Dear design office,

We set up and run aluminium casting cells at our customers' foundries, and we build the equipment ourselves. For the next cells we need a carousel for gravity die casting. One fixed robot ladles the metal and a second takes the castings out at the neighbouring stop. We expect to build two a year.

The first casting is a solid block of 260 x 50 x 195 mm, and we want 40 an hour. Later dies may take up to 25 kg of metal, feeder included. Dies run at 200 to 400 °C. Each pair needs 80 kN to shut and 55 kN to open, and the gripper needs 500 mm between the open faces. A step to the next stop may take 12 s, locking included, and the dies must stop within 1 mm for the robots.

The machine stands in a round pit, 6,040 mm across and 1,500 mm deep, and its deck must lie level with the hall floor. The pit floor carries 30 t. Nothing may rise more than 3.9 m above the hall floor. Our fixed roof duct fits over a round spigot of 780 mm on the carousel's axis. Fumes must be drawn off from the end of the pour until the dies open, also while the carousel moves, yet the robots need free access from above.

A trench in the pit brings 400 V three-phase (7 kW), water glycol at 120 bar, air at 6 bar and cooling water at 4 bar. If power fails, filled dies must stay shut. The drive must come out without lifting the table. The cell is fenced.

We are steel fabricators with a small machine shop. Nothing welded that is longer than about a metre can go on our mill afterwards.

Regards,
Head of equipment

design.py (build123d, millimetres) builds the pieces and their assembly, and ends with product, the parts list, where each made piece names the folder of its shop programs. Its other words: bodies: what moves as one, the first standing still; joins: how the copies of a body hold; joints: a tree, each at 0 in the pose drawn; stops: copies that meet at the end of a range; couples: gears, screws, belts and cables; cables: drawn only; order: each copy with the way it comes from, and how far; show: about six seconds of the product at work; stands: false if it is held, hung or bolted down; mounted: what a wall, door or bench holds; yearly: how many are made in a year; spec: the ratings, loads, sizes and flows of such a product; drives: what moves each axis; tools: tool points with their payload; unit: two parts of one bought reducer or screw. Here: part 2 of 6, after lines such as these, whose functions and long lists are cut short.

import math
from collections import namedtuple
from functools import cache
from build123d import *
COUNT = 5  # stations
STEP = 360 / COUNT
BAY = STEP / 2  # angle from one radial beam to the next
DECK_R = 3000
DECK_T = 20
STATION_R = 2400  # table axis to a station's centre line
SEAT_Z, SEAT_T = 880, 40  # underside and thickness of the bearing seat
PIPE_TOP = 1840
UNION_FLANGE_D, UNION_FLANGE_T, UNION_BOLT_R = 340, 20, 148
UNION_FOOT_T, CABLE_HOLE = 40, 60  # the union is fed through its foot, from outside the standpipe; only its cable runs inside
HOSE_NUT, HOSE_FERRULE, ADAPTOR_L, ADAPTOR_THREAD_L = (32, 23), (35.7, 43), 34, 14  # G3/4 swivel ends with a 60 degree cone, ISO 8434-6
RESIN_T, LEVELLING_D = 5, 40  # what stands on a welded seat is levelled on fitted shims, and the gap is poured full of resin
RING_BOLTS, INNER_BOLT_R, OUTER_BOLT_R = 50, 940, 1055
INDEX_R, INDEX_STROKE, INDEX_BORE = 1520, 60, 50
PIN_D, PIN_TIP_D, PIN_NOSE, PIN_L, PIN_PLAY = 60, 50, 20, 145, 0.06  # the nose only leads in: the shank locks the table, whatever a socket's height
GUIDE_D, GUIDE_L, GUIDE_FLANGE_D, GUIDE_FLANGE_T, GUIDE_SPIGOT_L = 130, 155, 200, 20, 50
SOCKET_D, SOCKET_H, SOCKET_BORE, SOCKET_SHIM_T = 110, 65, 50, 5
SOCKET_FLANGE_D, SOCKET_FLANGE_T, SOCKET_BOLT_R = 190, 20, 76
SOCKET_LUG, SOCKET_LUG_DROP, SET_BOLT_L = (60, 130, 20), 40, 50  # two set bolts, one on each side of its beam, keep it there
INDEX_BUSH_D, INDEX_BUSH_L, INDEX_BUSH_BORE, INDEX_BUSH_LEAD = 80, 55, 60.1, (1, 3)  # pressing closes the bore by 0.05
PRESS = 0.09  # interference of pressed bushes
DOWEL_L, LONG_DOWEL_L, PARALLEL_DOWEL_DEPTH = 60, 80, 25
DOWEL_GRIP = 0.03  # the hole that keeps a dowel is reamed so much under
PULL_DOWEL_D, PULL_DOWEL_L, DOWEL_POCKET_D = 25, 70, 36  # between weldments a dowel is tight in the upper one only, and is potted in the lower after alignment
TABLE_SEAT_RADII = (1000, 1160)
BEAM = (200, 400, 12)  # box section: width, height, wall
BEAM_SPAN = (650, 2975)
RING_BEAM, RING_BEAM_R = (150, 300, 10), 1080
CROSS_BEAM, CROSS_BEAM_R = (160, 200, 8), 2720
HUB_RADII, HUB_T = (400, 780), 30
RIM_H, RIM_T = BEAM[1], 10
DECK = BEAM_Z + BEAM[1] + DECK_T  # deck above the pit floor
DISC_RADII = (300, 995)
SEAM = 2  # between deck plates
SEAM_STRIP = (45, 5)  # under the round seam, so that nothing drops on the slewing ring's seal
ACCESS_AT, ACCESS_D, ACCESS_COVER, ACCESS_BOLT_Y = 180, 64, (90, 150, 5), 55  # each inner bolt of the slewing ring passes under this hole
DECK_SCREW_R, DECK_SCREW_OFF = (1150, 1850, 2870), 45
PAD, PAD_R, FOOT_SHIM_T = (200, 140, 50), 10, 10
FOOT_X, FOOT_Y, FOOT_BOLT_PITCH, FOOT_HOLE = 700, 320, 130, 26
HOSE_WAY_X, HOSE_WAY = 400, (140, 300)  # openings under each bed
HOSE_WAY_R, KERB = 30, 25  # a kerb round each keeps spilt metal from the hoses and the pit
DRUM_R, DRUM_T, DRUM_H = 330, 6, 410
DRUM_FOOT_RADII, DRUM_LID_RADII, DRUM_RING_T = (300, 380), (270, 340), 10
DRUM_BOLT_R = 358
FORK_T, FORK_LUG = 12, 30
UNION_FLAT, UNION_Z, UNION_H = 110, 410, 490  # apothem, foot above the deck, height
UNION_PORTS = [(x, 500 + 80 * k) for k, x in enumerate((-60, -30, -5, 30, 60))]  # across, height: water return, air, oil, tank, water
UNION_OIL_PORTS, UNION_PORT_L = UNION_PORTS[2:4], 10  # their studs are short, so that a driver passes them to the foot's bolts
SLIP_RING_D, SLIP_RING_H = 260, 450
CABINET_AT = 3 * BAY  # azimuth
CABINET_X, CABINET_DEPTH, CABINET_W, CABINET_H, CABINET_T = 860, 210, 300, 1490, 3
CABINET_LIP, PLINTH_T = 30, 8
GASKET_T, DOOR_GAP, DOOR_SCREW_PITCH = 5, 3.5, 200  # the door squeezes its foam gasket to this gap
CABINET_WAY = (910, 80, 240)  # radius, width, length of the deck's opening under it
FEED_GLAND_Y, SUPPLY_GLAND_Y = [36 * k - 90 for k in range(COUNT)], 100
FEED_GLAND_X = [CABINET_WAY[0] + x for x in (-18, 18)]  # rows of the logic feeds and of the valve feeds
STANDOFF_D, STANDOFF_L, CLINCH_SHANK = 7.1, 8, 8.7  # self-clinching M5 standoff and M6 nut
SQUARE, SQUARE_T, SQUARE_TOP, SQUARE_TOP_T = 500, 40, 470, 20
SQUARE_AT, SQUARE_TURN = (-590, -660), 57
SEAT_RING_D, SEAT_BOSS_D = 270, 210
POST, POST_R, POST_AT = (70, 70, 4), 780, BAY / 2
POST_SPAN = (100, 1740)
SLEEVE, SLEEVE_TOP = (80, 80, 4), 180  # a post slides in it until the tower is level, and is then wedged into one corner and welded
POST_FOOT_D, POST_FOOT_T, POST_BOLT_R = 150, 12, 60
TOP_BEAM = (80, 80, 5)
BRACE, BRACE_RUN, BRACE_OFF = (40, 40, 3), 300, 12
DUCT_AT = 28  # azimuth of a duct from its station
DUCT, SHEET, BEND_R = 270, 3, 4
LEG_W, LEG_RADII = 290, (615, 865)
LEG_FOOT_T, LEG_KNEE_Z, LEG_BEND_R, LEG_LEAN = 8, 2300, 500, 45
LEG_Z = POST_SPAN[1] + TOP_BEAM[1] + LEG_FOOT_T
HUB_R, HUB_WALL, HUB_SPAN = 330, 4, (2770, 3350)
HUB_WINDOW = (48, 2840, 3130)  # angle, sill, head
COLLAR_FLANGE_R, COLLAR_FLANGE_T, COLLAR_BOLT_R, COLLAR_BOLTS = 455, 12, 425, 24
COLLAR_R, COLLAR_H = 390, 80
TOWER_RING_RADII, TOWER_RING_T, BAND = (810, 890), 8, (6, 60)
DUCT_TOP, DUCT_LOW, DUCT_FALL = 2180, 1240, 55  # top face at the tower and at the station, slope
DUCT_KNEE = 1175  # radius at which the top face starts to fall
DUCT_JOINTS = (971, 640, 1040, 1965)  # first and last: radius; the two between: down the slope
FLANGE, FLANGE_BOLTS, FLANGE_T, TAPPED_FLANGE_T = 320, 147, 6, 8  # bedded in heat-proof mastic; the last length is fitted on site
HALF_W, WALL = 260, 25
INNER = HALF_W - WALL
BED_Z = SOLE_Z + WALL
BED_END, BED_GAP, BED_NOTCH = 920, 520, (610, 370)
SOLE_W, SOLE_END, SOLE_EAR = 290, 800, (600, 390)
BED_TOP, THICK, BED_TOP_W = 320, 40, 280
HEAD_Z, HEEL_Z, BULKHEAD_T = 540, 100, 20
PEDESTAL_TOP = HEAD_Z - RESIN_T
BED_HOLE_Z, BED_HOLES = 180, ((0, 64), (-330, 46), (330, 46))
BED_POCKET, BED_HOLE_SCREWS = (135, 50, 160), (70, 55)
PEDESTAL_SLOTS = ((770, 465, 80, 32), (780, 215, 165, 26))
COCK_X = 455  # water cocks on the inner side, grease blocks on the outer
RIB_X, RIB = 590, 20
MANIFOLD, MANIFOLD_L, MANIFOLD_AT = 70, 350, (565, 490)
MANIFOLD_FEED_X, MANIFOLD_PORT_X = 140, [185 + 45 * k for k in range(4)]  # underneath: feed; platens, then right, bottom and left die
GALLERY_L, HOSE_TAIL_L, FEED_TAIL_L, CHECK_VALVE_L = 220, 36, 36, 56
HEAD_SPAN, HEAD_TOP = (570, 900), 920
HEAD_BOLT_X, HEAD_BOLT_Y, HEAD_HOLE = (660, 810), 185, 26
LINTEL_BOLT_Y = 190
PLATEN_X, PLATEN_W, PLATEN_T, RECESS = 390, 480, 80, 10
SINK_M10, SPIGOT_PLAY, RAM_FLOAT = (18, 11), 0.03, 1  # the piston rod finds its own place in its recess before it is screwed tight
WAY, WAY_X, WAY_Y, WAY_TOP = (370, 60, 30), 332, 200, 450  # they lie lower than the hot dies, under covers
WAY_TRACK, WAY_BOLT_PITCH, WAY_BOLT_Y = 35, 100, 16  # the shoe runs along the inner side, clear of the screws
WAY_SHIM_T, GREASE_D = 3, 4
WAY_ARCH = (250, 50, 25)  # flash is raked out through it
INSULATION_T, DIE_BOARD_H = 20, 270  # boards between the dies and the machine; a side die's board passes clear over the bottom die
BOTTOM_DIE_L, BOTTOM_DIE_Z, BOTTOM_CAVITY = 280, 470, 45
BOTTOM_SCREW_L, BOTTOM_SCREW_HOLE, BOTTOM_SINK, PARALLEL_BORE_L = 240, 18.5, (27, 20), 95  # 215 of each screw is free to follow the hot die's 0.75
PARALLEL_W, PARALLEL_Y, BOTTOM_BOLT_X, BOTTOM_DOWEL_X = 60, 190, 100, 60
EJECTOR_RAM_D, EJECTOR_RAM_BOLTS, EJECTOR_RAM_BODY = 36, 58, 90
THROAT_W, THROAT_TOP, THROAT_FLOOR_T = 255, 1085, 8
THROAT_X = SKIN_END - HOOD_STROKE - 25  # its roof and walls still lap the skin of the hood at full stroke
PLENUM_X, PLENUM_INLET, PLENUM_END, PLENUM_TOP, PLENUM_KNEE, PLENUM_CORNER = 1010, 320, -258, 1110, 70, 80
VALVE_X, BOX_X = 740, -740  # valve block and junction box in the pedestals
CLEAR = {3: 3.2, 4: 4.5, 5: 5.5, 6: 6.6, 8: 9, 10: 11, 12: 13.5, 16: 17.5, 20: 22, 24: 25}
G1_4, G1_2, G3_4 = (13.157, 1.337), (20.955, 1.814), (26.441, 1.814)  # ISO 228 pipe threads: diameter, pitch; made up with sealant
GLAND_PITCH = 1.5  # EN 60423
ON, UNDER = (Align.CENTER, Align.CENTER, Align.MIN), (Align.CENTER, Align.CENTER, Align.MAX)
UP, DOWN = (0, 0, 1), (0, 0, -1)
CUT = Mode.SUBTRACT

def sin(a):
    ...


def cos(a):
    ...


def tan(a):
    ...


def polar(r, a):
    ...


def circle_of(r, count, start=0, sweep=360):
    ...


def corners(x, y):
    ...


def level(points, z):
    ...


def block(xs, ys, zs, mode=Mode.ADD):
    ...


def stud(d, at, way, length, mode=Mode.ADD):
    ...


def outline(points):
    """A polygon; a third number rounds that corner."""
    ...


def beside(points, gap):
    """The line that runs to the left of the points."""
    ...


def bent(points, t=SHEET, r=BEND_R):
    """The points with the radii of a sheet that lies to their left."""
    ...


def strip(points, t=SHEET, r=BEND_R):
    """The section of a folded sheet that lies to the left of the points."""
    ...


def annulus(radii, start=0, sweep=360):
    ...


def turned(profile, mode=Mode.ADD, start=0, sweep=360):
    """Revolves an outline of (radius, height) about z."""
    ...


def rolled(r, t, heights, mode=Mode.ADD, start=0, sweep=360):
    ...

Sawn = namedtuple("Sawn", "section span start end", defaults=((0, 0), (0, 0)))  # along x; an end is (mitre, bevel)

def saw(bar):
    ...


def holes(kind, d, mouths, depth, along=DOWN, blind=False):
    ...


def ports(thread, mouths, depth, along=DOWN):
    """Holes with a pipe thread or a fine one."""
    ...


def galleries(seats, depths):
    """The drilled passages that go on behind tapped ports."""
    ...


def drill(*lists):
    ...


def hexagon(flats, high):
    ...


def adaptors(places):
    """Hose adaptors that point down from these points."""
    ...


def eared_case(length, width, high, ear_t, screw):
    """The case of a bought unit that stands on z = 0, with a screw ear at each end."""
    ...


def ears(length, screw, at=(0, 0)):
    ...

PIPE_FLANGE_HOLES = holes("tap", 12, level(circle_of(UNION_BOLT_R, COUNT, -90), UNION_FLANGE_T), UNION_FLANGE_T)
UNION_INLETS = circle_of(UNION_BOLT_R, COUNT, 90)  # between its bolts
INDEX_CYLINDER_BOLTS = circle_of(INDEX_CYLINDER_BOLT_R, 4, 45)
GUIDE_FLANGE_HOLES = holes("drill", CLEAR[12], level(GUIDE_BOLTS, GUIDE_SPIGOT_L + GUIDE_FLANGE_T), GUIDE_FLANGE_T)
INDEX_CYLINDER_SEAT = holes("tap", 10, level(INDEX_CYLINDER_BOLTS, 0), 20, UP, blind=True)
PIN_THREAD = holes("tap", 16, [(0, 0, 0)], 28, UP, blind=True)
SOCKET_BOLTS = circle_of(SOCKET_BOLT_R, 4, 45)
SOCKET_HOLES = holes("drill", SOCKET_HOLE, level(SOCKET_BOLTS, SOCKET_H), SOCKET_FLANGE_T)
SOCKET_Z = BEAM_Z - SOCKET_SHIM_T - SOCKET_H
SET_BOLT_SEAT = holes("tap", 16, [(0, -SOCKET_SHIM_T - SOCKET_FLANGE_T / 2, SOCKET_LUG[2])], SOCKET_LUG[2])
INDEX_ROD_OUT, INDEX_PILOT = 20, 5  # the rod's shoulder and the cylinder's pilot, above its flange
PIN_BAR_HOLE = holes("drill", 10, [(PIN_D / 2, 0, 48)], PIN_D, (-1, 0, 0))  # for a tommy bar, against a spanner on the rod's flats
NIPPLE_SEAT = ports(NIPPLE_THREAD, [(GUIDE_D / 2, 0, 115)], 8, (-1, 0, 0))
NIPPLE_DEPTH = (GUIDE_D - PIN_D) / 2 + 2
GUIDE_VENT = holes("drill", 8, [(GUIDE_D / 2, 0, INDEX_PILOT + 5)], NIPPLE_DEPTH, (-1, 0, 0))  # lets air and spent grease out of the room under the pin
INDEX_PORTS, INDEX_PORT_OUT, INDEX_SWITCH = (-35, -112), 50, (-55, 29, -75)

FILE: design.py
@cache
def make_index_guide():
    r, out, rim, low, high = PIN_D / 2, GUIDE_D / 2, GUIDE_FLANGE_D / 2, GUIDE_SPIGOT_L, GUIDE_SPIGOT_L + GUIDE_FLANGE_T
    with BuildPart() as guide:
        turned([(r + 1, 0), (out - 1, 0), (out, 1), (out, low), (rim, low), (rim, high), (out, high), (out, GUIDE_L - 1), (out - 1, GUIDE_L), (r + 1, GUIDE_L), (r, GUIDE_L - 1), (r, 1)])
        drill(GUIDE_FLANGE_HOLES, INDEX_CYLINDER_SEAT, galleries(NIPPLE_SEAT, [NIPPLE_DEPTH]), NIPPLE_SEAT, GUIDE_VENT)
    return guide.part


@cache
def make_grease_nipple():
    with BuildPart() as nipple:
        hexagon(9, 3)
        turned([(0, -5.5), (4, -5.5), (4, 0), (2.4, 3), (2.4, 5.5), (3.25, 7.5), (2, 10.5), (0, 10.5)])
    return nipple.part


@cache
def make_index_pin():
    r = (PIN_D - PIN_PLAY) / 2
    with BuildPart() as pin:
        turned([(0, 0), (r - 1, 0), (r, 1), (r, PIN_L - PIN_NOSE), ((PIN_TIP_D - PIN_PLAY) / 2, PIN_L), (0, PIN_L)])
        drill(PIN_THREAD, PIN_BAR_HOLE)
    return pin.part


@cache
def make_index_socket():
    r, out, rim, low = INDEX_BUSH_D / 2, SOCKET_D / 2, SOCKET_FLANGE_D / 2, SOCKET_H - SOCKET_FLANGE_T
    with BuildPart() as socket:
        turned([(r + 1, 0), (out - 1, 0), (out, 1), (out, low), (rim, low), (rim, SOCKET_H), (SOCKET_BORE / 2, SOCKET_H), (SOCKET_BORE / 2, INDEX_BUSH_L), (r, INDEX_BUSH_L), (r, 1)])
        drill(SOCKET_HOLES)
    return socket.part


@cache
def make_index_bush():
    r, bore, (flare, lead) = (INDEX_BUSH_D + PRESS) / 2, INDEX_BUSH_BORE / 2, INDEX_BUSH_LEAD
    with BuildPart() as bush:
        turned([(bore + flare, 0), (r, 0), (r, INDEX_BUSH_L - 1.5), (r - 1.5, INDEX_BUSH_L), (bore, INDEX_BUSH_L), (bore, lead)])
    return bush.part


@cache
def make_socket_shim():  # ground to a taper on fitting, so that its socket stands in line with the pin
    with BuildPart() as shim:
        extrude(annulus((SOCKET_BORE / 2, SOCKET_FLANGE_D / 2)), SOCKET_SHIM_T)
        with Locations(*SOCKET_BOLTS):
            Hole(CLEAR[12] / 2)
    return shim.part


@cache
def make_socket_lug():
    width, high, t = SOCKET_LUG
    with BuildPart() as lug:
        with BuildSketch():
            with Locations((0, high / 2 - SOCKET_LUG_DROP)):
                RectangleRounded(width, high, 10)
        extrude(amount=t)
        drill(SET_BOLT_SEAT)
    return lug.part


@cache
def make_index_cylinder():
    pilot, (x, y, high) = (PIN_D - PIN_PLAY) / 2, INDEX_SWITCH
    with BuildPart() as barrel:
        turned([(0, INDEX_PILOT), (pilot, INDEX_PILOT), (pilot, 0), (62, 0), (62, -15), (35, -15), (35, -125), (0, -125)])
        for z in INDEX_PORTS:
            stud(20, (0, INDEX_PORT_OUT, z), (0, -1, 0), 20)
        block((x - 15, -30), (-15, 15), (high - 20, high + 20))  # end switches
        stud(16, INDEX_SWITCH, (0, -1, 0), y - 15)  # their M12 socket
        stud(INDEX_BORE, (0, 0, -25), DOWN, INDEX_STROKE + 20, CUT)
        stud(22.2, (0, 0, INDEX_PILOT), DOWN, 25 + INDEX_PILOT, CUT)
        drill(holes("drill", CLEAR[10], level(INDEX_CYLINDER_BOLTS, 0), 15))
    return barrel.part


@cache
def make_index_rod():
    low, piston = -45 - INDEX_STROKE, INDEX_BORE / 2 - 0.1
    with BuildPart() as rod:
        turned([(0, low), (piston, low), (piston, low + 20), (11, low + 20), (11, INDEX_ROD_OUT), (8, INDEX_ROD_OUT), (8, INDEX_ROD_OUT + 22), (0, INDEX_ROD_OUT + 22)])
        for side in (-1, 1):
            block((side * 9, side * 12), (-11, 11), (INDEX_PILOT + 2, INDEX_ROD_OUT - 3), CUT)  # flats for an 18 spanner
    return rod.part


@cache
def make_home_switch():  # each socket passes over it just before the stop, as a check on the encoder
    with BuildPart() as switch:
        eared_case(40, 40, SOCKET_Z - SEAT_Z - 10, 6, 6)
        stud(16, (0, 20, 25), (0, 1, 0), 14)  # M12 socket
    return switch.part


# ---------------------------------------------------------------- table; azimuths count from the front station toward +x
def radial(azimuth, z=0):
    """A place on the table axis whose x points outward at that azimuth."""
    return Pos(0, 0, z) * Rot(0, 0, azimuth - 90)


def spanning(section, radius):
    """A beam from one radial beam to the next; its y points inward."""
    half = radius * tan(BAY / 2) - BEAM[0] / 2 / cos(BAY / 2)
    return Sawn(section, (-half, half), (BAY / 2, 0), (-BAY / 2, 0))


def seen_from(place, points):
    return [tuple((place * Pos(*p)).position)[:2] for p in points]


RADIAL_BEAM = Sawn(BEAM, BEAM_SPAN)
RING_BEAM_BAR, CROSS_BEAM_BAR = spanning(RING_BEAM, RING_BEAM_R), spanning(CROSS_BEAM, CROSS_BEAM_R)
RIM_R = math.hypot(BEAM_SPAN[1], BEAM[0] / 2) + RIM_T
TABLE_SEAT_HOLES = holes("tap", 24, level(circle_of(OUTER_BOLT_R, RING_BOLTS // 2, 180 / RING_BOLTS, 180), 0), SEAT_T, UP)
SOCKET_SEAT = holes("tap", 12, [(INDEX_R + x, y, -BEAM[1] / 2) for x, y in SOCKET_BOLTS], BEAM[2], UP)  # every second beam takes a socket
DECK_SCREW_SEAT = holes("tap", 12, [(r, side * DECK_SCREW_OFF, BEAM[1] / 2) for r in DECK_SCREW_R for side in (-1, 1)], BEAM[2])
DECK_PLATE_HOLES = holes("sink", CLEAR[12], [(*p, DECK_T) for side in (-1, 1) for p in seen_from(radial(side * BAY / 2), [(r, -side * DECK_SCREW_OFF) for r in DECK_SCREW_R])], DECK_T)
PAD_BOLT_SEAT = holes("tap", 24, [(side * FOOT_BOLT_PITCH / 2, 0, PAD[2]) for side in (-1, 1)], PAD[2])
PAD_DOWEL_L = PULL_DOWEL_L - WALL - FOOT_SHIM_T  # so much of a station's dowel stands in the pad
PAD_POCKET = holes("drill", DOWEL_POCKET_D, [(0, 0, PAD[2])], PAD_DOWEL_L, blind=True)
POST_BOLTS = circle_of(POST_BOLT_R, 4)
POST_FRAMES = [radial(POST_AT + k * STEP) * Pos(POST_R, 0) for k in range(COUNT)]
SQUARE_FRAME = Pos(*SQUARE_AT) * Rot(0, 0, SQUARE_TURN)
SQUARE_BOLTS = [(0, 200), (0, -200)]
PLINTH_BOLTS = [(x, side * y) for x, y in ((CABINET_X - 25, 100), (CABINET_X + 85, CABINET_W / 2 + 25)) for side in (-1, 1)]
DRUM_BOLTS = circle_of(DRUM_BOLT_R, COUNT, 90)
DISC_POST_SEAT = holes("tap", 12, [(*p, DECK_T) for at in POST_FRAMES[:-1] for p in seen_from(at, POST_BOLTS)], DECK_T)
DISC_SQUARE_SEAT = holes("tap", 16, level(seen_from(SQUARE_FRAME, SQUARE_BOLTS), DECK_T), DECK_T)
DISC_PLINTH_SEAT = holes("tap", 12, level(seen_from(radial(CABINET_AT), PLINTH_BOLTS), DECK_T), DECK_T)
BOND_AT = [(CABINET_X + x, CABINET_W / 2 + 28) for x in (-10, -110)]  # the ends of the earth strap from cabinet to table
DISC_EARTH = holes("tap", 5, level(seen_from(radial(CABINET_AT), BOND_AT[1:]), DECK_T), DECK_T)
DISC_DRUM_SEAT = holes("tap", 12, level(DRUM_BOLTS, DECK_T), DECK_T)
ACCESS_FRAME, ACCESS_BOLTS = radial(ACCESS_AT) * Pos(INNER_BOLT_R, 0), [(0, side * ACCESS_BOLT_Y) for side in (-1, 1)]
DISC_ACCESS_SEAT = holes("tap", 8, level(seen_from(ACCESS_FRAME, ACCESS_BOLTS), DECK_T), DECK_T)


@cache
def make_table_seat():
    with BuildPart() as seat:
        extrude(annulus(TABLE_SEAT_RADII, 0, 180), SEAT_T)
        drill(TABLE_SEAT_HOLES)
    return seat.part


@cache
def make_table_hub():
    with BuildPart() as hub:
        extrude(annulus(HUB_RADII), HUB_T)
    return hub.part


@cache
def make_radial_beam():
    with BuildPart() as beam:
        saw(RADIAL_BEAM)
        drill(DECK_SCREW_SEAT, SOCKET_SEAT)
    return beam.part


@cache
def make_ring_beam():
    with BuildPart() as beam:
        saw(RING_BEAM_BAR)
    return beam.part


@cache
def make_cross_beam():
    with BuildPart() as beam:
        saw(CROSS_BEAM_BAR)
    return beam.part


@cache
def make_rim():
    with BuildPart() as rim:
        rolled(RIM_R, RIM_T, (-RIM_H, 0), sweep=STEP)
    return rim.part


@cache
def make_station_pad():
    with BuildPart() as pad:
        with BuildSketch():
            RectangleRounded(*PAD[:2], PAD_R)
        extrude(amount=PAD[2])
        drill(PAD_BOLT_SEAT, PAD_POCKET)
    return pad.part


def foot_shim_blank(low, high):
    with BuildPart() as blank:
        with BuildSketch(Plane.XY.offset(low)):
            RectangleRounded(*PAD[:2], PAD_R)
            Circle(DOWEL_POCKET_D / 2, mode=CUT)
            with GridLocations(FOOT_BOLT_PITCH, 0, 2, 1):
                Circle(FOOT_HOLE / 2, mode=CUT)
        extrude(amount=high - low)
    return blank.part


@cache
def make_foot_shim():  # each is faced to the gap measured under the levelled station, 7 to 13, so that the bolts don't twist the bed
    return foot_shim_blank(0, FOOT_SHIM_T)


@cache
def make_deck_centre():
    radius, width, length = CABINET_WAY
    with BuildPart() as disc:
        with BuildSketch():
            add(annulus(DISC_RADII))
            with Locations(radial(CABINET_AT) * Pos(radius, 0)):
                RectangleRounded(width, length, 20, mode=CUT)
            with Locations(ACCESS_FRAME):
                Circle(ACCESS_D / 2, mode=CUT)
        extrude(amount=DECK_T)
        drill(DISC_POST_SEAT, DISC_SQUARE_SEAT, DISC_PLINTH_SEAT, DISC_DRUM_SEAT, DISC_EARTH, DISC_ACCESS_SEAT)
    return disc.part


@cache
def make_access_cover():
    with BuildPart() as cover:
        with BuildSketch():
            RectangleRounded(*ACCESS_COVER[:2], 20)
            with Locations(*ACCESS_BOLTS):
                Circle(CLEAR[8] / 2, mode=CUT)
        extrude(amount=ACCESS_COVER[2])
    return cover.part


@cache
def make_seam_strip():  # from one radial beam to the next
    (width, t), r = SEAM_STRIP, DISC_RADII[1] + SEAM / 2
    with BuildPart() as backing:
        with BuildSketch():
            add(annulus((r - width / 2, r + width / 2)))
            with Locations((0, -BEAM[0] / 2 / sin(BAY / 2))):
                Polygon((0, 0), polar(2 * r, -90 - BAY / 2), polar(2 * r, -90 + BAY / 2), align=None, mode=Mode.INTERSECT)
        extrude(amount=t)
    return backing.part


@cache
def make_hose_kerb():
    with BuildPart() as kerb:
        with BuildSketch():
            RectangleRounded(*(size + 2 * KERB for size in HOSE_WAY), HOSE_WAY_R + KERB)
            RectangleRounded(*HOSE_WAY, HOSE_WAY_R, mode=CUT)
        extrude(amount=KERB)
    return kerb.part


def deck_outline(stations):
    """A deck plate that points to -y, cut round the pads of the stations at these azimuths."""
    apex = SEAM / 2 / sin(BAY / 2)
    with BuildSketch() as shape:
        add(annulus((DISC_RADII[1] + SEAM, DECK_R)))
        with Locations((0, -apex)):
            Polygon((0, 0), polar(2 * DECK_R, -90 - BAY / 2), polar(2 * DECK_R, -90 + BAY / 2), align=None, mode=Mode.INTERSECT)
        with Locations(*(Rot(0, 0, a) * Pos(0, -STATION_R) for a in stations)):
            with Locations(*corners(FOOT_X, FOOT_Y)):
                RectangleRounded(PAD[0] + 24, PAD[1] + 24, 15, mode=CUT)
            with Locations((-HOSE_WAY_X, 0), (HOSE_WAY_X, 0)):
                RectangleRounded(*HOSE_WAY, HOSE_WAY_R, mode=CUT)
    return shape.sketch


@cache
def make_station_deck():
    with BuildPart() as plate:
        extrude(deck_outline([0]), DECK_T)
        drill(DECK_PLATE_HOLES)
    return plate.part


@cache
def make_open_deck():
    with BuildPart() as plate:
        extrude(deck_outline([-BAY, BAY]), DECK_T)
        drill(DECK_PLATE_HOLES)
    return plate.part


SQUARE_POST_SEAT = holes("tap", 12, level(seen_from(SQUARE_FRAME.inverse() * POST_FRAMES[-1], POST_BOLTS), SQUARE_TOP_T), SQUARE_TOP_T)
SQUARE_BASE_HOLES = holes("drill", CLEAR[16], level(SQUARE_BOLTS, SQUARE_T), SQUARE_T)
SQUARE_TOP_HOLES = holes("drill", CLEAR[16], level([*SQUARE_BOLTS, (-200, 0), (-190, -190), (-190, 190), (190, -190)], SQUARE_TOP_T), SQUARE_TOP_T)


@cache
def make_square_base():
    with BuildPart() as plate:
        with BuildSketch():
            RectangleRounded(SQUARE, SQUARE, 10)
        extrude(amount=SQUARE_T)
        drill(SQUARE_BASE_HOLES)
    return plate.part


@cache
def make_square_top():
    with BuildPart() as plate:
        with BuildSketch():
            RectangleRounded(SQUARE_TOP, SQUARE_TOP, 10)
            Circle(SEAT_RING_D / 2, mode=CUT)
        extrude(amount=SQUARE_TOP_T)
        drill(SQUARE_TOP_HOLES, SQUARE_POST_SEAT)
    return plate.part


@cache
def make_square_boss():
    with BuildPart() as boss:
        Cylinder(SEAT_BOSS_D / 2, SQUARE_TOP_T, align=ON)
    return boss.part


SEAM_ANGLE = 0.2  # root gap of a rolled shell
FORK_AT = -BAY  # azimuth, between two bundles of hoses
FORK_BOLTS = [(sum(DRUM_LID_RADII) / 2 - 6, side * 35) for side in (-1, 1)]
DRUM_FOOT_HOLES = holes("drill", CLEAR[12], level(DRUM_BOLTS, DRUM_RING_T), DRUM_RING_T)
FORK_SEAT = holes("tap", 10, level(seen_from(radial(FORK_AT), FORK_BOLTS), DRUM_RING_T), DRUM_RING_T)
FORK_HOLES = holes("drill", CLEAR[10], level(FORK_BOLTS, FORK_T), FORK_T)
FORK_Z = DRUM_H + 2 * DRUM_RING_T
UNION_TOP = UNION_Z + UNION_H + SLIP_RING_H
UNION_FOOT = PIPE_TOP + UNION_FLANGE_T - DECK
LUG_REACH = 185
UNION_OUTLETS = [Rot(0, 0, k * STEP) * Plane((x, -UNION_FLAT - UNION_PORT_L, z), x_dir=DOWN, z_dir=(0, -1, 0)).location for k in range(COUNT) for x, z in UNION_OIL_PORTS]


@cache
def make_drum_shell():
    with BuildPart() as shell:
        rolled(DRUM_R, DRUM_T, (0, DRUM_H), sweep=360 - SEAM_ANGLE)
    return shell.part


@cache
def make_drum_foot():
    with BuildPart() as foot:
        extrude(annulus(DRUM_FOOT_RADII), DRUM_RING_T)
        drill(DRUM_FOOT_HOLES)
    return foot.part


@cache
def make_drum_lid():
    with BuildPart() as lid:
        extrude(annulus(DRUM_LID_RADII), DRUM_RING_T)
        drill(FORK_SEAT)
    return lid.part


@cache
def make_torque_fork():
    tip, jaw = LUG_REACH - 35, FORK_LUG / 2 + 0.3
    with BuildPart() as fork:
        side = [(LUG_REACH + 8, jaw, 4), (tip + 4, jaw), (tip, jaw + 4), (tip, 38, 6), (DRUM_LID_RADII[0], 56), (DRUM_R - 4, 56, 8)]
        extrude(outline(side + [(x, -y, *r) for x, y, *r in side[::-1]]), FORK_T)
        drill(FORK_HOLES)
    return fork.part


def union_core(play, mode):
    turned([(0, UNION_Z - play), (70 + play, UNION_Z - play), (70 + play, UNION_Z + 40 - play), (85 + play, UNION_Z + 40 - play), (85 + play, UNION_Z + 70 + play), (70 + play, UNION_Z + 70 + play), (70 + play, UNION_TOP - 30 + play), (0, UNION_TOP - 30 + play)], mode)


@cache
def make_union_core():
    with BuildPart() as core:
        stud(UNION_FLANGE_D, (0, 0, UNION_FOOT), UP, UNION_FOOT_T)
        adaptors(level(UNION_INLETS, UNION_FOOT))  # they lie open above the deck once the drum is lifted
        stud(140, (0, 0, UNION_FOOT), UP, UNION_Z - UNION_FOOT)
        union_core(0, Mode.ADD)
        drill(holes("drill", CLEAR[12], [(h.at.X, h.at.Y, UNION_FOOT) for h in PIPE_FLANGE_HOLES], UNION_FOOT_T, UP))
    return core.part


@cache
def make_union_housing():
    with BuildPart() as housing:
        with BuildSketch(Plane.XY.offset(UNION_Z)):
            RegularPolygon(UNION_FLAT, COUNT, major_radius=False, rotation=90)
        extrude(amount=UNION_H)
        stud(SLIP_RING_D, (0, 0, UNION_Z + UNION_H), UP, SLIP_RING_H)  # slip ring
        fillet(housing.edges().group_by(Axis.Z)[-1], 15)
        with Locations(radial(FORK_AT)):
            block((100, LUG_REACH), (-FORK_LUG / 2, FORK_LUG / 2), (UNION_Z + 5, UNION_Z + 50))
        with PolarLocations(0, COUNT):
            for x, z in UNION_PORTS:
                stud(28, (x, -UNION_FLAT, z), (0, -1, 0), UNION_PORT_L)
        with Locations(*UNION_OUTLETS):
            Cylinder(G3_4[0] / 2, ADAPTOR_THREAD_L, align=ON)
        with Locations(radial(CABINET_AT)):
            stud(40, (SLIP_RING_D / 2 - 5, 0, UNION_TOP - 300), (1, 0, 0), 20)  # cable socket
        union_core(0.1, CUT)
    return housing.part


CABINET_FRONT = CABINET_X + CABINET_DEPTH
CABINET_UNITS = {  # height, size
    "Circuit breaker": (1410, (54, 90, 75)),
    "Power supply": (1230, (140, 125, 120)),
    "Safety relay": (1050, (90, 100, 115)),
    "Bus switch": (870, (160, 100, 80)),
    "Fuse block": (690, (200, 90, 80)),
    "Logic fuse block": (510, (200, 90, 40)),
}
UNIT_EARS = [(y, z) for z, size in CABINET_UNITS.values() for y, _ in ears(size[0], 5)]
EARTH_AT = [(side * 95, 1360) for side in (-1, 1)]  # the door's strap, and the supply's earth core
STANDOFF_HOLES = holes("drill", STANDOFF_D, [(CABINET_X + CABINET_T, y, z) for y, z in UNIT_EARS + EARTH_AT], CABINET_T, (-1, 0, 0))
DOOR_BOLTS = [(side * (CABINET_W / 2 - 20), z) for side in (-1, 1) for z in range(CABINET_H % DOOR_SCREW_PITCH // 2, CABINET_H, DOOR_SCREW_PITCH)]
CLINCH_HOLES = holes("drill", CLINCH_SHANK, [(CABINET_FRONT, y, z) for y, z in DOOR_BOLTS], CABINET_T, (-1, 0, 0))
PLINTH_HOLES = holes("drill", CLEAR[12], level(PLINTH_BOLTS, PLINTH_T), PLINTH_T)
FEED_GLAND_SEAT = ports((20, GLAND_PITCH), [(x, y, PLINTH_T) for x in FEED_GLAND_X for y in FEED_GLAND_Y], PLINTH_T)
SUPPLY_GLAND_SEAT = ports((25, GLAND_PITCH), [(CABINET_WAY[0], SUPPLY_GLAND_Y, PLINTH_T)], PLINTH_T)
PLINTH_EARTH = holes("tap", 5, level(BOND_AT[:1], PLINTH_T), PLINTH_T)
STOP_Z, STOP_D = 1380, 22
DOOR, DOOR_X = (CABINET_W - 10, CABINET_H - 12), CABINET_FRONT + DOOR_GAP
DOORWAY = (CABINET_W - 2 * CABINET_LIP, CABINET_H - 2 * CABINET_LIP)  # between the lips and the two rails
MAIN_SWITCH_AT, MAIN_SWITCH = (1000, CABINET_W / 2, 1410), (48, 60)  # in the side wall, so that it is locked off before the door is opened


@cache
def make_cabinet_body():
    half = CABINET_W / 2
    side = [(CABINET_FRONT, half - CABINET_LIP), (CABINET_FRONT, half), (CABINET_X, half)]
    with BuildPart() as body:
        extrude(strip(side + [(x, -y) for x, y in side[::-1]]), CABINET_H)
        drill(STANDOFF_HOLES, CLINCH_HOLES)
        stud(STOP_D + 0.4, MAIN_SWITCH_AT, (0, -1, 0), CABINET_T, CUT)
    return body.part

@cache
def make_cabinet_rail():
    with BuildPart() as rail:
        Box(DOORWAY[0], CABINET_LIP, CABINET_T, align=ON)
    return rail.part


@cache
def make_door_gasket():
    with BuildPart() as gasket:
        with BuildSketch():
            with Locations((0, CABINET_H / 2)):
                RectangleRounded(DOOR[0] - 4, DOOR[1] - 4, 6)
                Rectangle(*DOORWAY, mode=CUT)
            with Locations(*DOOR_BOLTS):
                Circle(CLEAR[6] / 2, mode=CUT)
        extrude(amount=-GASKET_T)
    return gasket.part


@cache
def make_switch_handle():
    with BuildPart() as handle:
        Box(64, 64, 6, align=ON)
        turned([(0, 20), (25, 20), (25, 0), (STOP_D / 2, 0), (STOP_D / 2, -13), (0, -13)])
        block((-28, 28), (-6, 6), (20, 36))
        stud(8, (20, -6, 28), (0, 1, 0), 12, CUT)  # for a padlock
    return handle.part


@cache
def make_main_switch():
    side, length = MAIN_SWITCH
    with BuildPart() as switch:
        Box(side, side, length, align=UNDER)
        stud(STOP_D, (0, 0, 0), DOWN, 14, CUT)
    return switch.part


@cache
def make_cabinet_roof():
    with BuildPart() as roof:
        with BuildSketch():
            RectangleRounded(CABINET_DEPTH + 16, CABINET_W + 16, 10)
        extrude(amount=CABINET_T)
    return roof.part


@cache
def make_cabinet_plinth():
    with BuildPart() as plinth:
        with BuildSketch():
            with Locations((CABINET_X + CABINET_DEPTH / 2 - 20, 0)):
                RectangleRounded(CABINET_DEPTH + 60, CABINET_W + 96, 15)
        extrude(amount=PLINTH_T)
        drill(PLINTH_HOLES, FEED_GLAND_SEAT, SUPPLY_GLAND_SEAT, PLINTH_EARTH)
    return plinth.part


@cache
def make_cabinet_door():
    with BuildPart() as door:
        with BuildSketch():
            with Locations((0, CABINET_H / 2)):
                RectangleRounded(*DOOR, 6)
            with Locations(*DOOR_BOLTS):
                Circle(CLEAR[6] / 2, mode=CUT)
            with Locations((0, STOP_Z)):
                Circle(STOP_D / 2 + 0.2, mode=CUT)
            with Locations(EARTH_AT[0]):
                Circle(STANDOFF_D / 2, mode=CUT)
        extrude(amount=CABINET_T)
    return door.part


@cache
def make_cabinet_unit(name):
    length, width, high = CABINET_UNITS[name][1]
    with BuildPart() as unit:
        eared_case(length, width, high, 4, 5)
        for side in (-1, 1):
            block((-length / 2, length / 2), (side * (width / 2 - 18), side * width / 2), (high - 25, high), CUT)  # terminal rows
    return unit.part


@cache
def make_stop_button():
    with BuildPart() as button:
        turned([(0, 39), (20, 39, 9), (20, 20), (9, 20), (9, 11), (14.75, 11), (14.75, 0), (STOP_D / 2, 0), (STOP_D / 2, -13), (0, -13)])
        block((-7, 7), (-7, 7), (-47, -13))  # its two contacts
    return button.part


@cache
def make_stop_nut():
    with BuildPart() as nut:
        extrude(annulus((STOP_D / 2, 14.5)), 6)
    return nut.part


# ---------------------------------------------------------------- tower
POST_BAR = Sawn(POST, POST_SPAN)
SLEEVE_BAR = Sawn(SLEEVE, (POST_FOOT_T, SLEEVE_TOP))
SHORT_SLEEVE_BAR = Sawn(SLEEVE, (SQUARE_T + SQUARE_TOP_T + POST_FOOT_T, SLEEVE_TOP))
TOP_BEAM_BAR = Sawn(TOP_BEAM, (-POST_R * sin(BAY), POST_R * sin(BAY)), (BAY, 0), (-BAY, 0))
POST_FOOT_HOLES = holes("drill", CLEAR[12], level(POST_BOLTS, POST_FOOT_T), POST_FOOT_T)
BRACE_START = (POST[0] / 2 - BRACE_OFF * sin(BAY)) / cos(BAY)  # post centre to the brace's foot, along the top beam


def brace_bar(hand):
    return Sawn(BRACE, (0, BRACE_RUN / cos(45)), (hand * math.degrees(math.atan(tan(BAY) / cos(45))), 45), (0, -45))


@cache
def make_post():
    with BuildPart() as post:
        saw(POST_BAR)
    return post.part


@cache
def make_post_sleeve():
    with BuildPart() as sleeve:
        saw(SLEEVE_BAR)
    return sleeve.part


@cache
def make_short_sleeve():
    with BuildPart() as sleeve:
        saw(SHORT_SLEEVE_BAR)
    return sleeve.part


@cache
def make_post_foot():
    with BuildPart() as foot:
        Cylinder(POST_FOOT_D / 2, POST_FOOT_T, align=ON)
        drill(POST_FOOT_HOLES)
    return foot.part


@cache
def make_top_beam():
    with BuildPart() as beam:
        saw(TOP_BEAM_BAR)
    return beam.part


@cache
def make_left_brace():
    with BuildPart() as brace:
        saw(brace_bar(1))
    return brace.part


@cache
def make_right_brace():
    with BuildPart() as brace:
        saw(brace_bar(-1))
    return brace.part


# ---------------------------------------------------------------- collector; sections are drawn in radius and height
LEG_INSIDE = LEG_W / 2 - SHEET
LEG_ROOT = math.sqrt(HUB_R**2 - LEG_INSIDE**2)  # where a cheek meets the hub
STUB_Z = DUCT_TOP - DUCT / 2


def leg_line(radius, reach):
    """One face of a leg: its foot, its rounded corner, and the point at which it reaches that radius."""
    bend = LEG_BEND_R + radius - LEG_RADII[0]
    corner = LEG_KNEE_Z + bend * tan(LEG_LEAN / 2)
    return [(radius, LEG_Z), (radius, corner, bend), (reach, corner + (radius - reach) / tan(LEG_LEAN))]


def leg_wrapper(radius):
    """A rolled wall whose inner face stands at that radius, with its end cut to the round hub."""
    inner, outer = leg_line(radius, LEG_ROOT), leg_line(radius + SHEET, LEG_ROOT + SHEET * cos(LEG_LEAN))
    extrude(outline(inner + outer[::-1]), LEG_INSIDE, both=True)
    slope = Plane((*leg_line(radius, 0)[2], 0), x_dir=(sin(LEG_LEAN), -cos(LEG_LEAN), 0), z_dir=(cos(LEG_LEAN), sin(LEG_LEAN), 0))
    extrude(slope * Face(Wire(Edge.make_ellipse(HUB_R / sin(LEG_LEAN), HUB_R))), 2 * SHEET, both=True, mode=CUT)


@cache
def make_leg_cheek():
    with BuildPart() as cheek:
        extrude(outline(leg_line(LEG_RADII[1], LEG_ROOT) + leg_line(LEG_RADII[0], LEG_ROOT)[::-1]), SHEET / 2, both=True)
    return cheek.part


@cache
def make_leg_back():
    with BuildPart() as back:
        leg_wrapper(LEG_RADII[1] - SHEET)
        with BuildSketch(Plane.YZ.offset(LEG_RADII[1])):
            with Locations((STUB_Z, 0)):
                RectangleRounded(DUCT - 20, DUCT - 20, 10)
        extrude(amount=-SHEET, mode=CUT)
    return back.part


@cache
def make_leg_belly():
    with BuildPart() as belly:
        leg_wrapper(LEG_RADII[0])
    return belly.part


@cache
def make_leg_foot():
    with BuildPart() as foot:
        with BuildSketch():
            RectangleRounded(LEG_RADII[1] - LEG_RADII[0] + 12, LEG_W + 12, 6)
        extrude(amount=LEG_FOOT_T)
    return foot.part


@cache
def make_collector_hub():
    angle, sill, head = HUB_WINDOW
    with BuildPart() as hub:
        rolled(HUB_R, HUB_WALL, HUB_SPAN, sweep=360 - SEAM_ANGLE)
        for k in range(COUNT):
            rolled(HUB_R + 1, HUB_WALL + 2, (sill, head), CUT, BAY + k * STEP - angle / 2, angle)
    return hub.part


@cache
def make_hub_floor():
    with BuildPart() as floor:
        Cylinder(HUB_R, HUB_WALL, align=UNDER)
    return floor.part


@cache
def make_collar_flange():
    with BuildPart() as flange:
        with BuildSketch():
            add(annulus((HUB_R - HUB_WALL, COLLAR_FLANGE_R)))
            with PolarLocations(COLLAR_BOLT_R, COLLAR_BOLTS):
                Circle(7, mode=CUT)  # M12, for the seal of the roof duct
        extrude(amount=COLLAR_FLANGE_T)
    return flange.part


@cache
def make_collar():
    with BuildPart() as collar:
        rolled(COLLAR_R, HUB_WALL, (0, COLLAR_H), sweep=360 - SEAM_ANGLE)
    return collar.part


@cache
def make_tower_ring():
    with BuildPart() as ring:
        with BuildSketch():
            add(annulus(TOWER_RING_RADII))
            with PolarLocations(LEG_RADII[1] - 100, COUNT):
                Rectangle(200, LEG_W, mode=CUT)  # notches for the legs
        extrude(amount=TOWER_RING_T)
    return ring.part


@cache
def make_ring_band():
    with BuildPart() as band:
        rolled(TOWER_RING_RADII[1], BAND[0], (-BAND[1], 0))
    return band.part


# ---------------------------------------------------------------- ducts
DUCT_INSIDE = DUCT / 2 - SHEET
FLANGE_HOLES = [(i * FLANGE_BOLTS, j * FLANGE_BOLTS) for i in (-1, 0, 1) for j in (-1, 0, 1) if i or j]
FLANGE_SEAT = holes("tap", 8, level(FLANGE_HOLES, 0), TAPPED_FLANGE_T)
STUB_L = DUCT_JOINTS[0] - TAPPED_FLANGE_T - LEG_RADII[1]
STRAIGHT_L = DUCT_JOINTS[2] - DUCT_JOINTS[1] - TAPPED_FLANGE_T - FLANGE_T


def down_slope(s, under=0):
    """A point so far down the duct's sloping top face, and so far under it."""
    return (DUCT_KNEE + s * cos(DUCT_FALL) - under * sin(DUCT_FALL), DUCT_TOP - s * sin(DUCT_FALL) - under * cos(DUCT_FALL))


UPPER_TOP = [down_slope(DUCT_JOINTS[1] - TAPPED_FLANGE_T), down_slope(0), (DUCT_JOINTS[0] + FLANGE_T, DUCT_TOP)]
LOWER_TOP = [(DUCT_JOINTS[3] - TAPPED_FLANGE_T, DUCT_LOW), down_slope((DUCT_TOP - DUCT_LOW) / sin(DUCT_FALL)), down_slope(DUCT_JOINTS[2] + FLANGE_T)]
UPPER_BOTTOM, LOWER_BOTTOM = (beside(top, DUCT)[::-1] for top in (UPPER_TOP, LOWER_TOP))
LAST_JOINT_Y = PLENUM_INLET + TAPPED_FLANGE_T
RUN_START = seen_from(Pos(0, STATION_R) * radial(DUCT_AT), [(DUCT_JOINTS[3] + FLANGE_T, side * DUCT / 2) for side in (-1, 1)])
RUN_END = [(x, LAST_JOINT_Y + FLANGE_T) for x in (PLENUM_X, PLENUM_X + DUCT)]
RUN_WALLS = [(RUN_START[0], RUN_END[0]), (RUN_END[1], RUN_START[1])]  # each wall lies to the left of its line
RUN_SHORT = 2.5  # a wall's square end keeps clear of the slanting flange


def flange_outline():
    with BuildSketch() as shape:
        RectangleRounded(FLANGE, FLANGE, 10)
        RectangleRounded(2 * DUCT_INSIDE - 4, 2 * DUCT_INSIDE - 4, BEND_R, mode=CUT)
    return shape.sketch


@cache
def make_duct_flange():
    with BuildPart() as flange:
        extrude(flange_outline(), FLANGE_T)
        with Locations(*FLANGE_HOLES):
            Hole(CLEAR[8] / 2)
    return flange.part


@cache
def make_tapped_flange():
    with BuildPart() as flange:
        extrude(flange_outline(), -TAPPED_FLANGE_T)
        drill(FLANGE_SEAT)
    return flange.part


CLAMP_JAW, CLAMP_W, CLAMP_GAP, CLAMP_SCREW_L = 10, 24, 2, 16
CLAMP_SEAT = holes("tap", 8, [(FLANGE / 2 - 8, 0, -TAPPED_FLANGE_T - CLAMP_GAP - CLAMP_JAW)], CLAMP_JAW, UP)


@cache
def make_flange_clamp():
    tips, throat = DUCT / 2 + 7, FLANGE / 2 + 1
    low, high = CLAMP_SEAT[0].at.Z, FLANGE_T + CLAMP_JAW
    with BuildPart() as clamp:
        extrude(Plane.XZ * outline([(tips, low), (throat + 14, low, 8), (throat + 14, high, 8), (tips, high)]), CLAMP_W / 2, both=True)
        block((tips, throat), (-CLAMP_W / 2, CLAMP_W / 2), (low + CLAMP_JAW, FLANGE_T), CUT)
        drill(CLAMP_SEAT)
    return clamp.part


def half_duct():
    return strip([(DUCT / 2, -DUCT / 2), (DUCT / 2, DUCT / 2), (-DUCT_INSIDE, DUCT / 2)])


@cache
def make_stub_half():
    with BuildPart() as half:
        extrude(half_duct(), STUB_L)
    return half.part


@cache
def make_straight_half():
    with BuildPart() as half:
        extrude(half_duct(), STRAIGHT_L)
    return half.part


@cache
def make_upper_cheek():
    with BuildPart() as cheek:
        extrude(outline(bent(UPPER_TOP) + bent(UPPER_BOTTOM)), SHEET / 2, both=True)
    return cheek.part


@cache
def make_upper_back():
    with BuildPart() as back:
        extrude(strip(UPPER_TOP), DUCT_INSIDE, both=True)
    return back.part


@cache
def make_upper_belly():
    with BuildPart() as belly:
        extrude(strip(UPPER_BOTTOM), DUCT_INSIDE, both=True)
    return belly.part


@cache
def make_lower_cheek():
    with BuildPart() as cheek:
        extrude(outline(bent(LOWER_TOP) + bent(LOWER_BOTTOM)), SHEET / 2, both=True)
    return cheek.part


@cache
def make_lower_back():
    with BuildPart() as back:
        extrude(strip(LOWER_TOP), DUCT_INSIDE, both=True)
    return back.part


@cache
def make_lower_belly():
    with BuildPart() as belly:
        extrude(strip(LOWER_BOTTOM), DUCT_INSIDE, both=True)
    return belly.part


@cache
def make_run_lid():
    with BuildPart() as lid:
        extrude(outline([*RUN_WALLS[0], *RUN_WALLS[1]]), SHEET)
    return lid.part


@cache
def make_short_run_wall():
    with BuildPart() as wall:
        block((RUN_SHORT, math.dist(*RUN_WALLS[0]) - RUN_SHORT), (0, SHEET), (-DUCT_INSIDE, DUCT_INSIDE))
    return wall.part


@cache
def make_long_run_wall():
    with BuildPart() as wall:
        block((RUN_SHORT, math.dist(*RUN_WALLS[1]) - RUN_SHORT), (0, SHEET), (-DUCT_INSIDE, DUCT_INSIDE))
    return wall.part


# ---------------------------------------------------------------- plenum and throat; sections are drawn in a station's y and z
PLENUM_LOW = DUCT_LOW - DUCT
PLENUM_BACK = [(PLENUM_INLET, DUCT_LOW), (PLENUM_INLET - 35, DUCT_LOW), (PLENUM_KNEE, PLENUM_TOP), (PLENUM_END, PLENUM_TOP)]
PLENUM_WALL = [(PLENUM_X + SHEET, PLENUM_END), (PLENUM_X + DUCT - PLENUM_CORNER, PLENUM_END), (PLENUM_X + DUCT, PLENUM_END + PLENUM_CORNER), (PLENUM_X + DUCT, PLENUM_INLET)]  # seen from above
THROAT_Z = HEAD_TOP + THROAT_FLOOR_T
LINTEL_X = (HEAD_SPAN[0] + THICK / 2, HEAD_SPAN[1] - THICK / 2)
LINTEL_BOLTS = [(x, side * LINTEL_BOLT_Y) for x in LINTEL_X for side in (-1, 1)]


def plenum_plan():
    """What the face and the cheek enclose."""
    return Plane.XY.offset(PLENUM_LOW) * outline([(PLENUM_X + SHEET, PLENUM_INLET), *bent(beside(PLENUM_WALL, SHEET)[::-1])])


@cache
def make_plenum_cheek():
    with BuildPart() as cheek:
        extrude(Plane.XY.offset(PLENUM_LOW) * strip(PLENUM_WALL), DUCT, dir=UP)
        side = outline(bent(PLENUM_BACK) + [(PLENUM_END, PLENUM_LOW), (PLENUM_INLET, PLENUM_LOW)])
        extrude(Plane.YZ.offset(PLENUM_X) * side, DUCT, dir=(1, 0, 0), mode=Mode.INTERSECT)
    return cheek.part


@cache
def make_plenum_face():
    with BuildPart() as face:
        with BuildSketch():
            add(outline(bent(PLENUM_BACK) + [(PLENUM_END, HEAD_TOP), (-PLENUM_END, HEAD_TOP), (-PLENUM_END, PLENUM_LOW, 4), (PLENUM_INLET, PLENUM_LOW)]))
            with Locations((15, (PLENUM_LOW + THROAT_TOP) / 2)):
                RectangleRounded(450, THROAT_TOP - PLENUM_LOW - 16, 10, mode=CUT)  # way from the throat
        extrude(amount=SHEET)
    return face.part


@cache
def make_plenum_back():
    with BuildPart() as back:
        extrude(Plane.YZ.offset(PLENUM_X) * strip(PLENUM_BACK), DUCT, dir=(1, 0, 0))
        extrude(plenum_plan(), DUCT, dir=UP, mode=Mode.INTERSECT)
    return back.part


@cache
def make_plenum_belly():
    with BuildPart() as belly:
        extrude(plenum_plan(), SHEET, dir=UP)
    return belly.part


@cache
def make_throat():
    with BuildPart() as throat:
        extrude(Plane.YZ.offset(THROAT_X) * strip([(THROAT_W, THROAT_Z), (THROAT_W, THROAT_TOP), (-THROAT_W, THROAT_TOP), (-THROAT_W, THROAT_Z)]), PLENUM_X - THROAT_X, dir=(1, 0, 0))
        for x, y in LINTEL_BOLTS:
            stud(24, (x, y, THROAT_TOP), DOWN, SHEET, CUT)  # a driver reaches the floor's screws through these
    return throat.part


@cache
def make_throat_floor():
    with BuildPart() as floor:
        with BuildSketch():
            with Locations(((HEAD_SPAN[0] + PLENUM_X) / 2, 0)):
                Rectangle(PLENUM_X - HEAD_SPAN[0], 2 * HALF_W)
            with Locations(*LINTEL_BOLTS):
                Circle(CLEAR[12] / 2, mode=CUT)
        extrude(amount=THROAT_FLOOR_T)
    return floor.part


# ---------------------------------------------------------------- bed
FOOT_BOLTS = [(x + side * FOOT_BOLT_PITCH / 2, y) for x, y in corners(FOOT_X, FOOT_Y) for side in (-1, 1)]
FOOT_DOWELS = [(-FOOT_X, -FOOT_Y), (FOOT_X, FOOT_Y)]
VALVE_AT, AIR_VALVE_AT = (VALVE_X, 40), (VALVE_X, -150)
VALVE_BOLTS, AIR_VALVE_BOLTS, BOX_BOLTS = [(0, -90), (0, 90)], [(-25, 0), (25, 0)], [(20, -110), (20, 110)]
UNIT_BOLTS = [(x + u, y + v) for (x, y), bolts in ((VALVE_AT, VALVE_BOLTS), (AIR_VALVE_AT, AIR_VALVE_BOLTS), ((BOX_X, 0), BOX_BOLTS)) for u, v in bolts]
SOLE_HOLES = holes("ream", PULL_DOWEL_D - DOWEL_GRIP, level(FOOT_DOWELS, WALL), WALL) + holes("drill", CLEAR[8], level(UNIT_BOLTS, WALL), WALL)
COCK_SEAT = ports(G1_2, [(side * COCK_X, BED_HOLE_Z, WALL) for side in (-1, 1)], WALL)
BED_HOLE_SEAT = holes("tap", 10, [(x, BED_HOLE_Z + z, WALL) for x, z in corners(*BED_HOLE_SCREWS)], WALL)  # round the middle hole
EJECTOR_RAM_SEAT = holes("tap", 12, level(corners(EJECTOR_RAM_BOLTS, EJECTOR_RAM_BOLTS), THICK), THICK)
HEAD_BOLTS = [(x, side * HEAD_BOLT_Y) for x in HEAD_BOLT_X for side in (-1, 1)]
HEAD_DOWELS = [(sum(HEAD_BOLT_X) / 2, side * HEAD_BOLT_Y) for side in (-1, 1)]
HEAD_SEAT = holes("tap", 24, level(HEAD_BOLTS, THICK), THICK)
HEAD_DOWEL_SEAT = holes("ream", PULL_DOWEL_D - DOWEL_GRIP, level(HEAD_DOWELS, THICK), THICK)
CAP_DOWEL_L = PULL_DOWEL_L - THICK - RESIN_T  # so much of a head's dowel stands in the cap
CAP_POCKETS = holes("drill", DOWEL_POCKET_D, level(HEAD_DOWELS, THICK), CAP_DOWEL_L, blind=True)
HEAD_SHIMS = [(HEAD_SPAN[0] + 30, -HEAD_BOLT_Y), (HEAD_SPAN[0] + 30, HEAD_BOLT_Y), (HEAD_SPAN[1] - 30, 0)]
PARALLEL_H = BOTTOM_DIE_Z - INSULATION_T - BED_TOP
PARALLEL_BORES = holes("drill", BOTTOM_SCREW_HOLE, [(side * BOTTOM_BOLT_X, 0, PARALLEL_H) for side in (-1, 1)], PARALLEL_BORE_L, blind=True)
PARALLEL_SEAT = holes("tap", 16, [(bore.at.X, 0, 0) for bore in PARALLEL_BORES], PARALLEL_H - PARALLEL_BORE_L, UP)
PARALLEL_DOWEL_SEAT = holes("ream", 16 - DOWEL_GRIP, [(side * BOTTOM_DOWEL_X, 0, PARALLEL_H) for side in (-1, 1)], PARALLEL_DOWEL_DEPTH, blind=True)
WAY_STAND_H = WAY_TOP - WAY[2] - WAY_SHIM_T - BED_TOP
WAY_BOLTS = [((k - 1.5) * WAY_BOLT_PITCH, WAY_BOLT_Y) for k in range(4)]
TRACK_Y = (WAY_TRACK - WAY[1]) / 2  # from the way's middle
WAY_SEAT = holes("tap", 10, level(WAY_BOLTS, WAY_STAND_H), 22, blind=True)
WAY_GREASE_X = [side * (PLATEN_X + PLATEN_T / 2 - WAY_X) for side in (-1, 1)]  # grease comes up under the open slide's shoe; a way fits either end of the bed
WAY_GREASE_HOLES = holes("drill", GREASE_D, [(x, -WAY[1] / 2, -WAY[2] / 2) for x in WAY_GREASE_X], WAY_TRACK / 2 + 3, (0, 1, 0), blind=True)
WAY_GREASE_HOLES += holes("drill", GREASE_D, [(x, TRACK_Y, 0) for x in WAY_GREASE_X], WAY[2] / 2 - 1, blind=True)
WAY_COVER_SEAT = holes("tap", 8, [(side * WAY_BOLT_PITCH, WAY[1] / 2, WAY_STAND_H - 18) for side in (-1, 1)], 16, (0, -1, 0), blind=True)
MANIFOLD_END = ports(G1_2, [(MANIFOLD_L, 0, 0)], 14, (-1, 0, 0))
MANIFOLD_FEED = ports(G1_2, [(MANIFOLD_FEED_X, 0, -MANIFOLD / 2)], 16, UP)
MANIFOLD_OUTLETS = ports(G1_4, [(x, 0, -MANIFOLD / 2) for x in MANIFOLD_PORT_X], 11, UP)
MANIFOLD_PORTS, MANIFOLD_DEPTHS = MANIFOLD_END + MANIFOLD_FEED + MANIFOLD_OUTLETS, (GALLERY_L, *[MANIFOLD / 2 - 3] * 5)
WATER_VALVE_TAIL, WATER_VALVE_COIL, RELIEF_TAIL = (44, 0, 35), (-36, 0, 35), (0, -45, 30)
PURGE_TEE = [(0, side * 14, 62) for side in (-1, 1)]  # the ends of the air tee under each water valve
GREASE_BLOCK, GREASE_OUTLET_X = (40, 36, 26), (-9, 9)
AIR_COCK, AIR_COCK_THREAD, AIR_COCK_PORT_X = (50, 50, 42), (45, 1.5), (-12, 12)


@cache
def make_sole():
    x, y = SOLE_EAR
    quarter = [(x, SOLE_W, 20), (x, y, 15), (SOLE_END, y, 15)]
    half = quarter + [(u, -v, r) for u, v, r in quarter[::-1]]
    with BuildPart() as sole:
        with BuildSketch():
            add(outline(half + [(-u, -v, r) for u, v, r in half]))
            with Locations((-HOSE_WAY_X, 0), (HOSE_WAY_X, 0)):
                RectangleRounded(*HOSE_WAY, HOSE_WAY_R, mode=CUT)
            with Locations(*FOOT_BOLTS):
                Circle(FOOT_HOLE / 2, mode=CUT)
        extrude(amount=WALL)
        drill(SOLE_HOLES)
    return sole.part


@cache
def make_bed_side():
    notch_x, notch_z = BED_NOTCH
    half = [(SOLE_END, BED_Z), (SOLE_END, HEEL_Z, 10), (BED_END, HEEL_Z, 10), (BED_END, PEDESTAL_TOP), (BED_GAP, PEDESTAL_TOP), (BED_GAP, notch_z, 10), (notch_x, notch_z, 15), (notch_x, BED_TOP - THICK)]
    with BuildPart() as side:
        with BuildSketch():
            add(outline(half + [(-x, *rest) for x, *rest in half[::-1]]))
            for x, d in BED_HOLES:
                with Locations((x, BED_HOLE_Z)):
                    Circle(d / 2, mode=CUT)
            for hand in (-1, 1):
                with Locations((hand * BED_POCKET[0], (BED_Z + BED_TOP - THICK) / 2)):
                    RectangleRounded(*BED_POCKET[1:], 8, mode=CUT)
                for x, z, length, width in PEDESTAL_SLOTS:
                    with Locations((hand * x, z)):
                        SlotOverall(length, width, mode=CUT)
        extrude(amount=WALL)
        drill(COCK_SEAT, BED_HOLE_SEAT)
    return side.part


@cache
def make_bed_top():
    with BuildPart() as top:
        with BuildSketch():
            Rectangle(2 * BED_NOTCH[0], 2 * BED_TOP_W)
            RectangleRounded(EJECTOR_RAM_BODY + 6, EJECTOR_RAM_BODY + 6, 10, mode=CUT)
        extrude(amount=THICK)
        drill(EJECTOR_RAM_SEAT)
    return top.part


@cache
def make_bed_rib():
    with BuildPart() as rib:
        Box(RIB, RIB, BED_TOP - THICK - BED_Z, align=ON)
    return rib.part


@cache
def make_bulkhead():
    with BuildPart() as wall:
        with BuildSketch():
            add(outline([(-INNER, BED_Z), (INNER, BED_Z), (INNER, PEDESTAL_TOP - THICK), (-INNER, PEDESTAL_TOP - THICK)]))
            with Locations((0, BED_HOLE_Z)):
                RectangleRounded(2 * INNER - 50, 180, 20, mode=CUT)  # hoses and cables pass here
        extrude(amount=BULKHEAD_T)
    return wall.part


@cache
def make_end_wall():
    top = PEDESTAL_TOP - THICK
    with BuildPart() as wall:
        with BuildSketch():
            add(outline([(-INNER, HEEL_Z + 10), (INNER, HEEL_Z + 10), (INNER, top), (-INNER, top)]))
            with Locations((0, (HEEL_Z + top) / 2)):
                RectangleRounded(2 * INNER - 70, top - HEEL_Z - 80, 30, mode=CUT)
        extrude(amount=BULKHEAD_T)
    return wall.part


@cache
def make_pedestal_cap():
    with BuildPart() as cap:
        block((BED_GAP, BED_END), (-INNER, INNER), (0, THICK))
        drill(HEAD_SEAT, CAP_POCKETS)
    return cap.part


@cache
def make_parallel():
    with BuildPart() as bar:
        Box(BOTTOM_DIE_L, PARALLEL_W, PARALLEL_H, align=ON)
        drill(PARALLEL_BORES, PARALLEL_SEAT, PARALLEL_DOWEL_SEAT)
    return bar.part


@cache
def make_die_strip():
    with BuildPart() as board:
        Box(BOTTOM_DIE_L, PARALLEL_W, INSULATION_T, align=ON)
        with Locations(*((hole.at.X, 0) for hole in PARALLEL_SEAT + PARALLEL_DOWEL_SEAT)):
            Hole(CLEAR[16] / 2)
    return board.part


def way_stand_blank(high):
    width, rise, r = WAY_ARCH
    half = [(width / 2, rise, r), (width / 2, 0), (WAY[0] / 2, 0), (WAY[0] / 2, high)]
    with BuildPart() as blank:
        extrude(Plane.XZ * outline(half + [(-x, *rest) for x, *rest in half[::-1]]), WAY[1] / 2, both=True)
    return blank.part


@cache
def make_way_stand():
    with BuildPart() as stand:
        add(way_stand_blank(WAY_STAND_H))
        drill(WAY_SEAT, WAY_COVER_SEAT)
    return stand.part


@cache
def make_way_shim():  # ground with the bottom die in place, until the cold side dies hang level with its face
    with BuildPart() as shim:
        Box(*WAY[:2], WAY_SHIM_T, align=ON)
        with Locations(*WAY_BOLTS):
            Hole(CLEAR[10] / 2)
    return shim.part


@cache
def make_slide_way():
    with BuildPart() as way:
        Box(*WAY, align=UNDER)
        with Locations(*WAY_BOLTS):
            CounterBoreHole(CLEAR[10] / 2, SINK_M10[0] / 2, SINK_M10[1])
        drill(WAY_GREASE_HOLES)
    return way.part
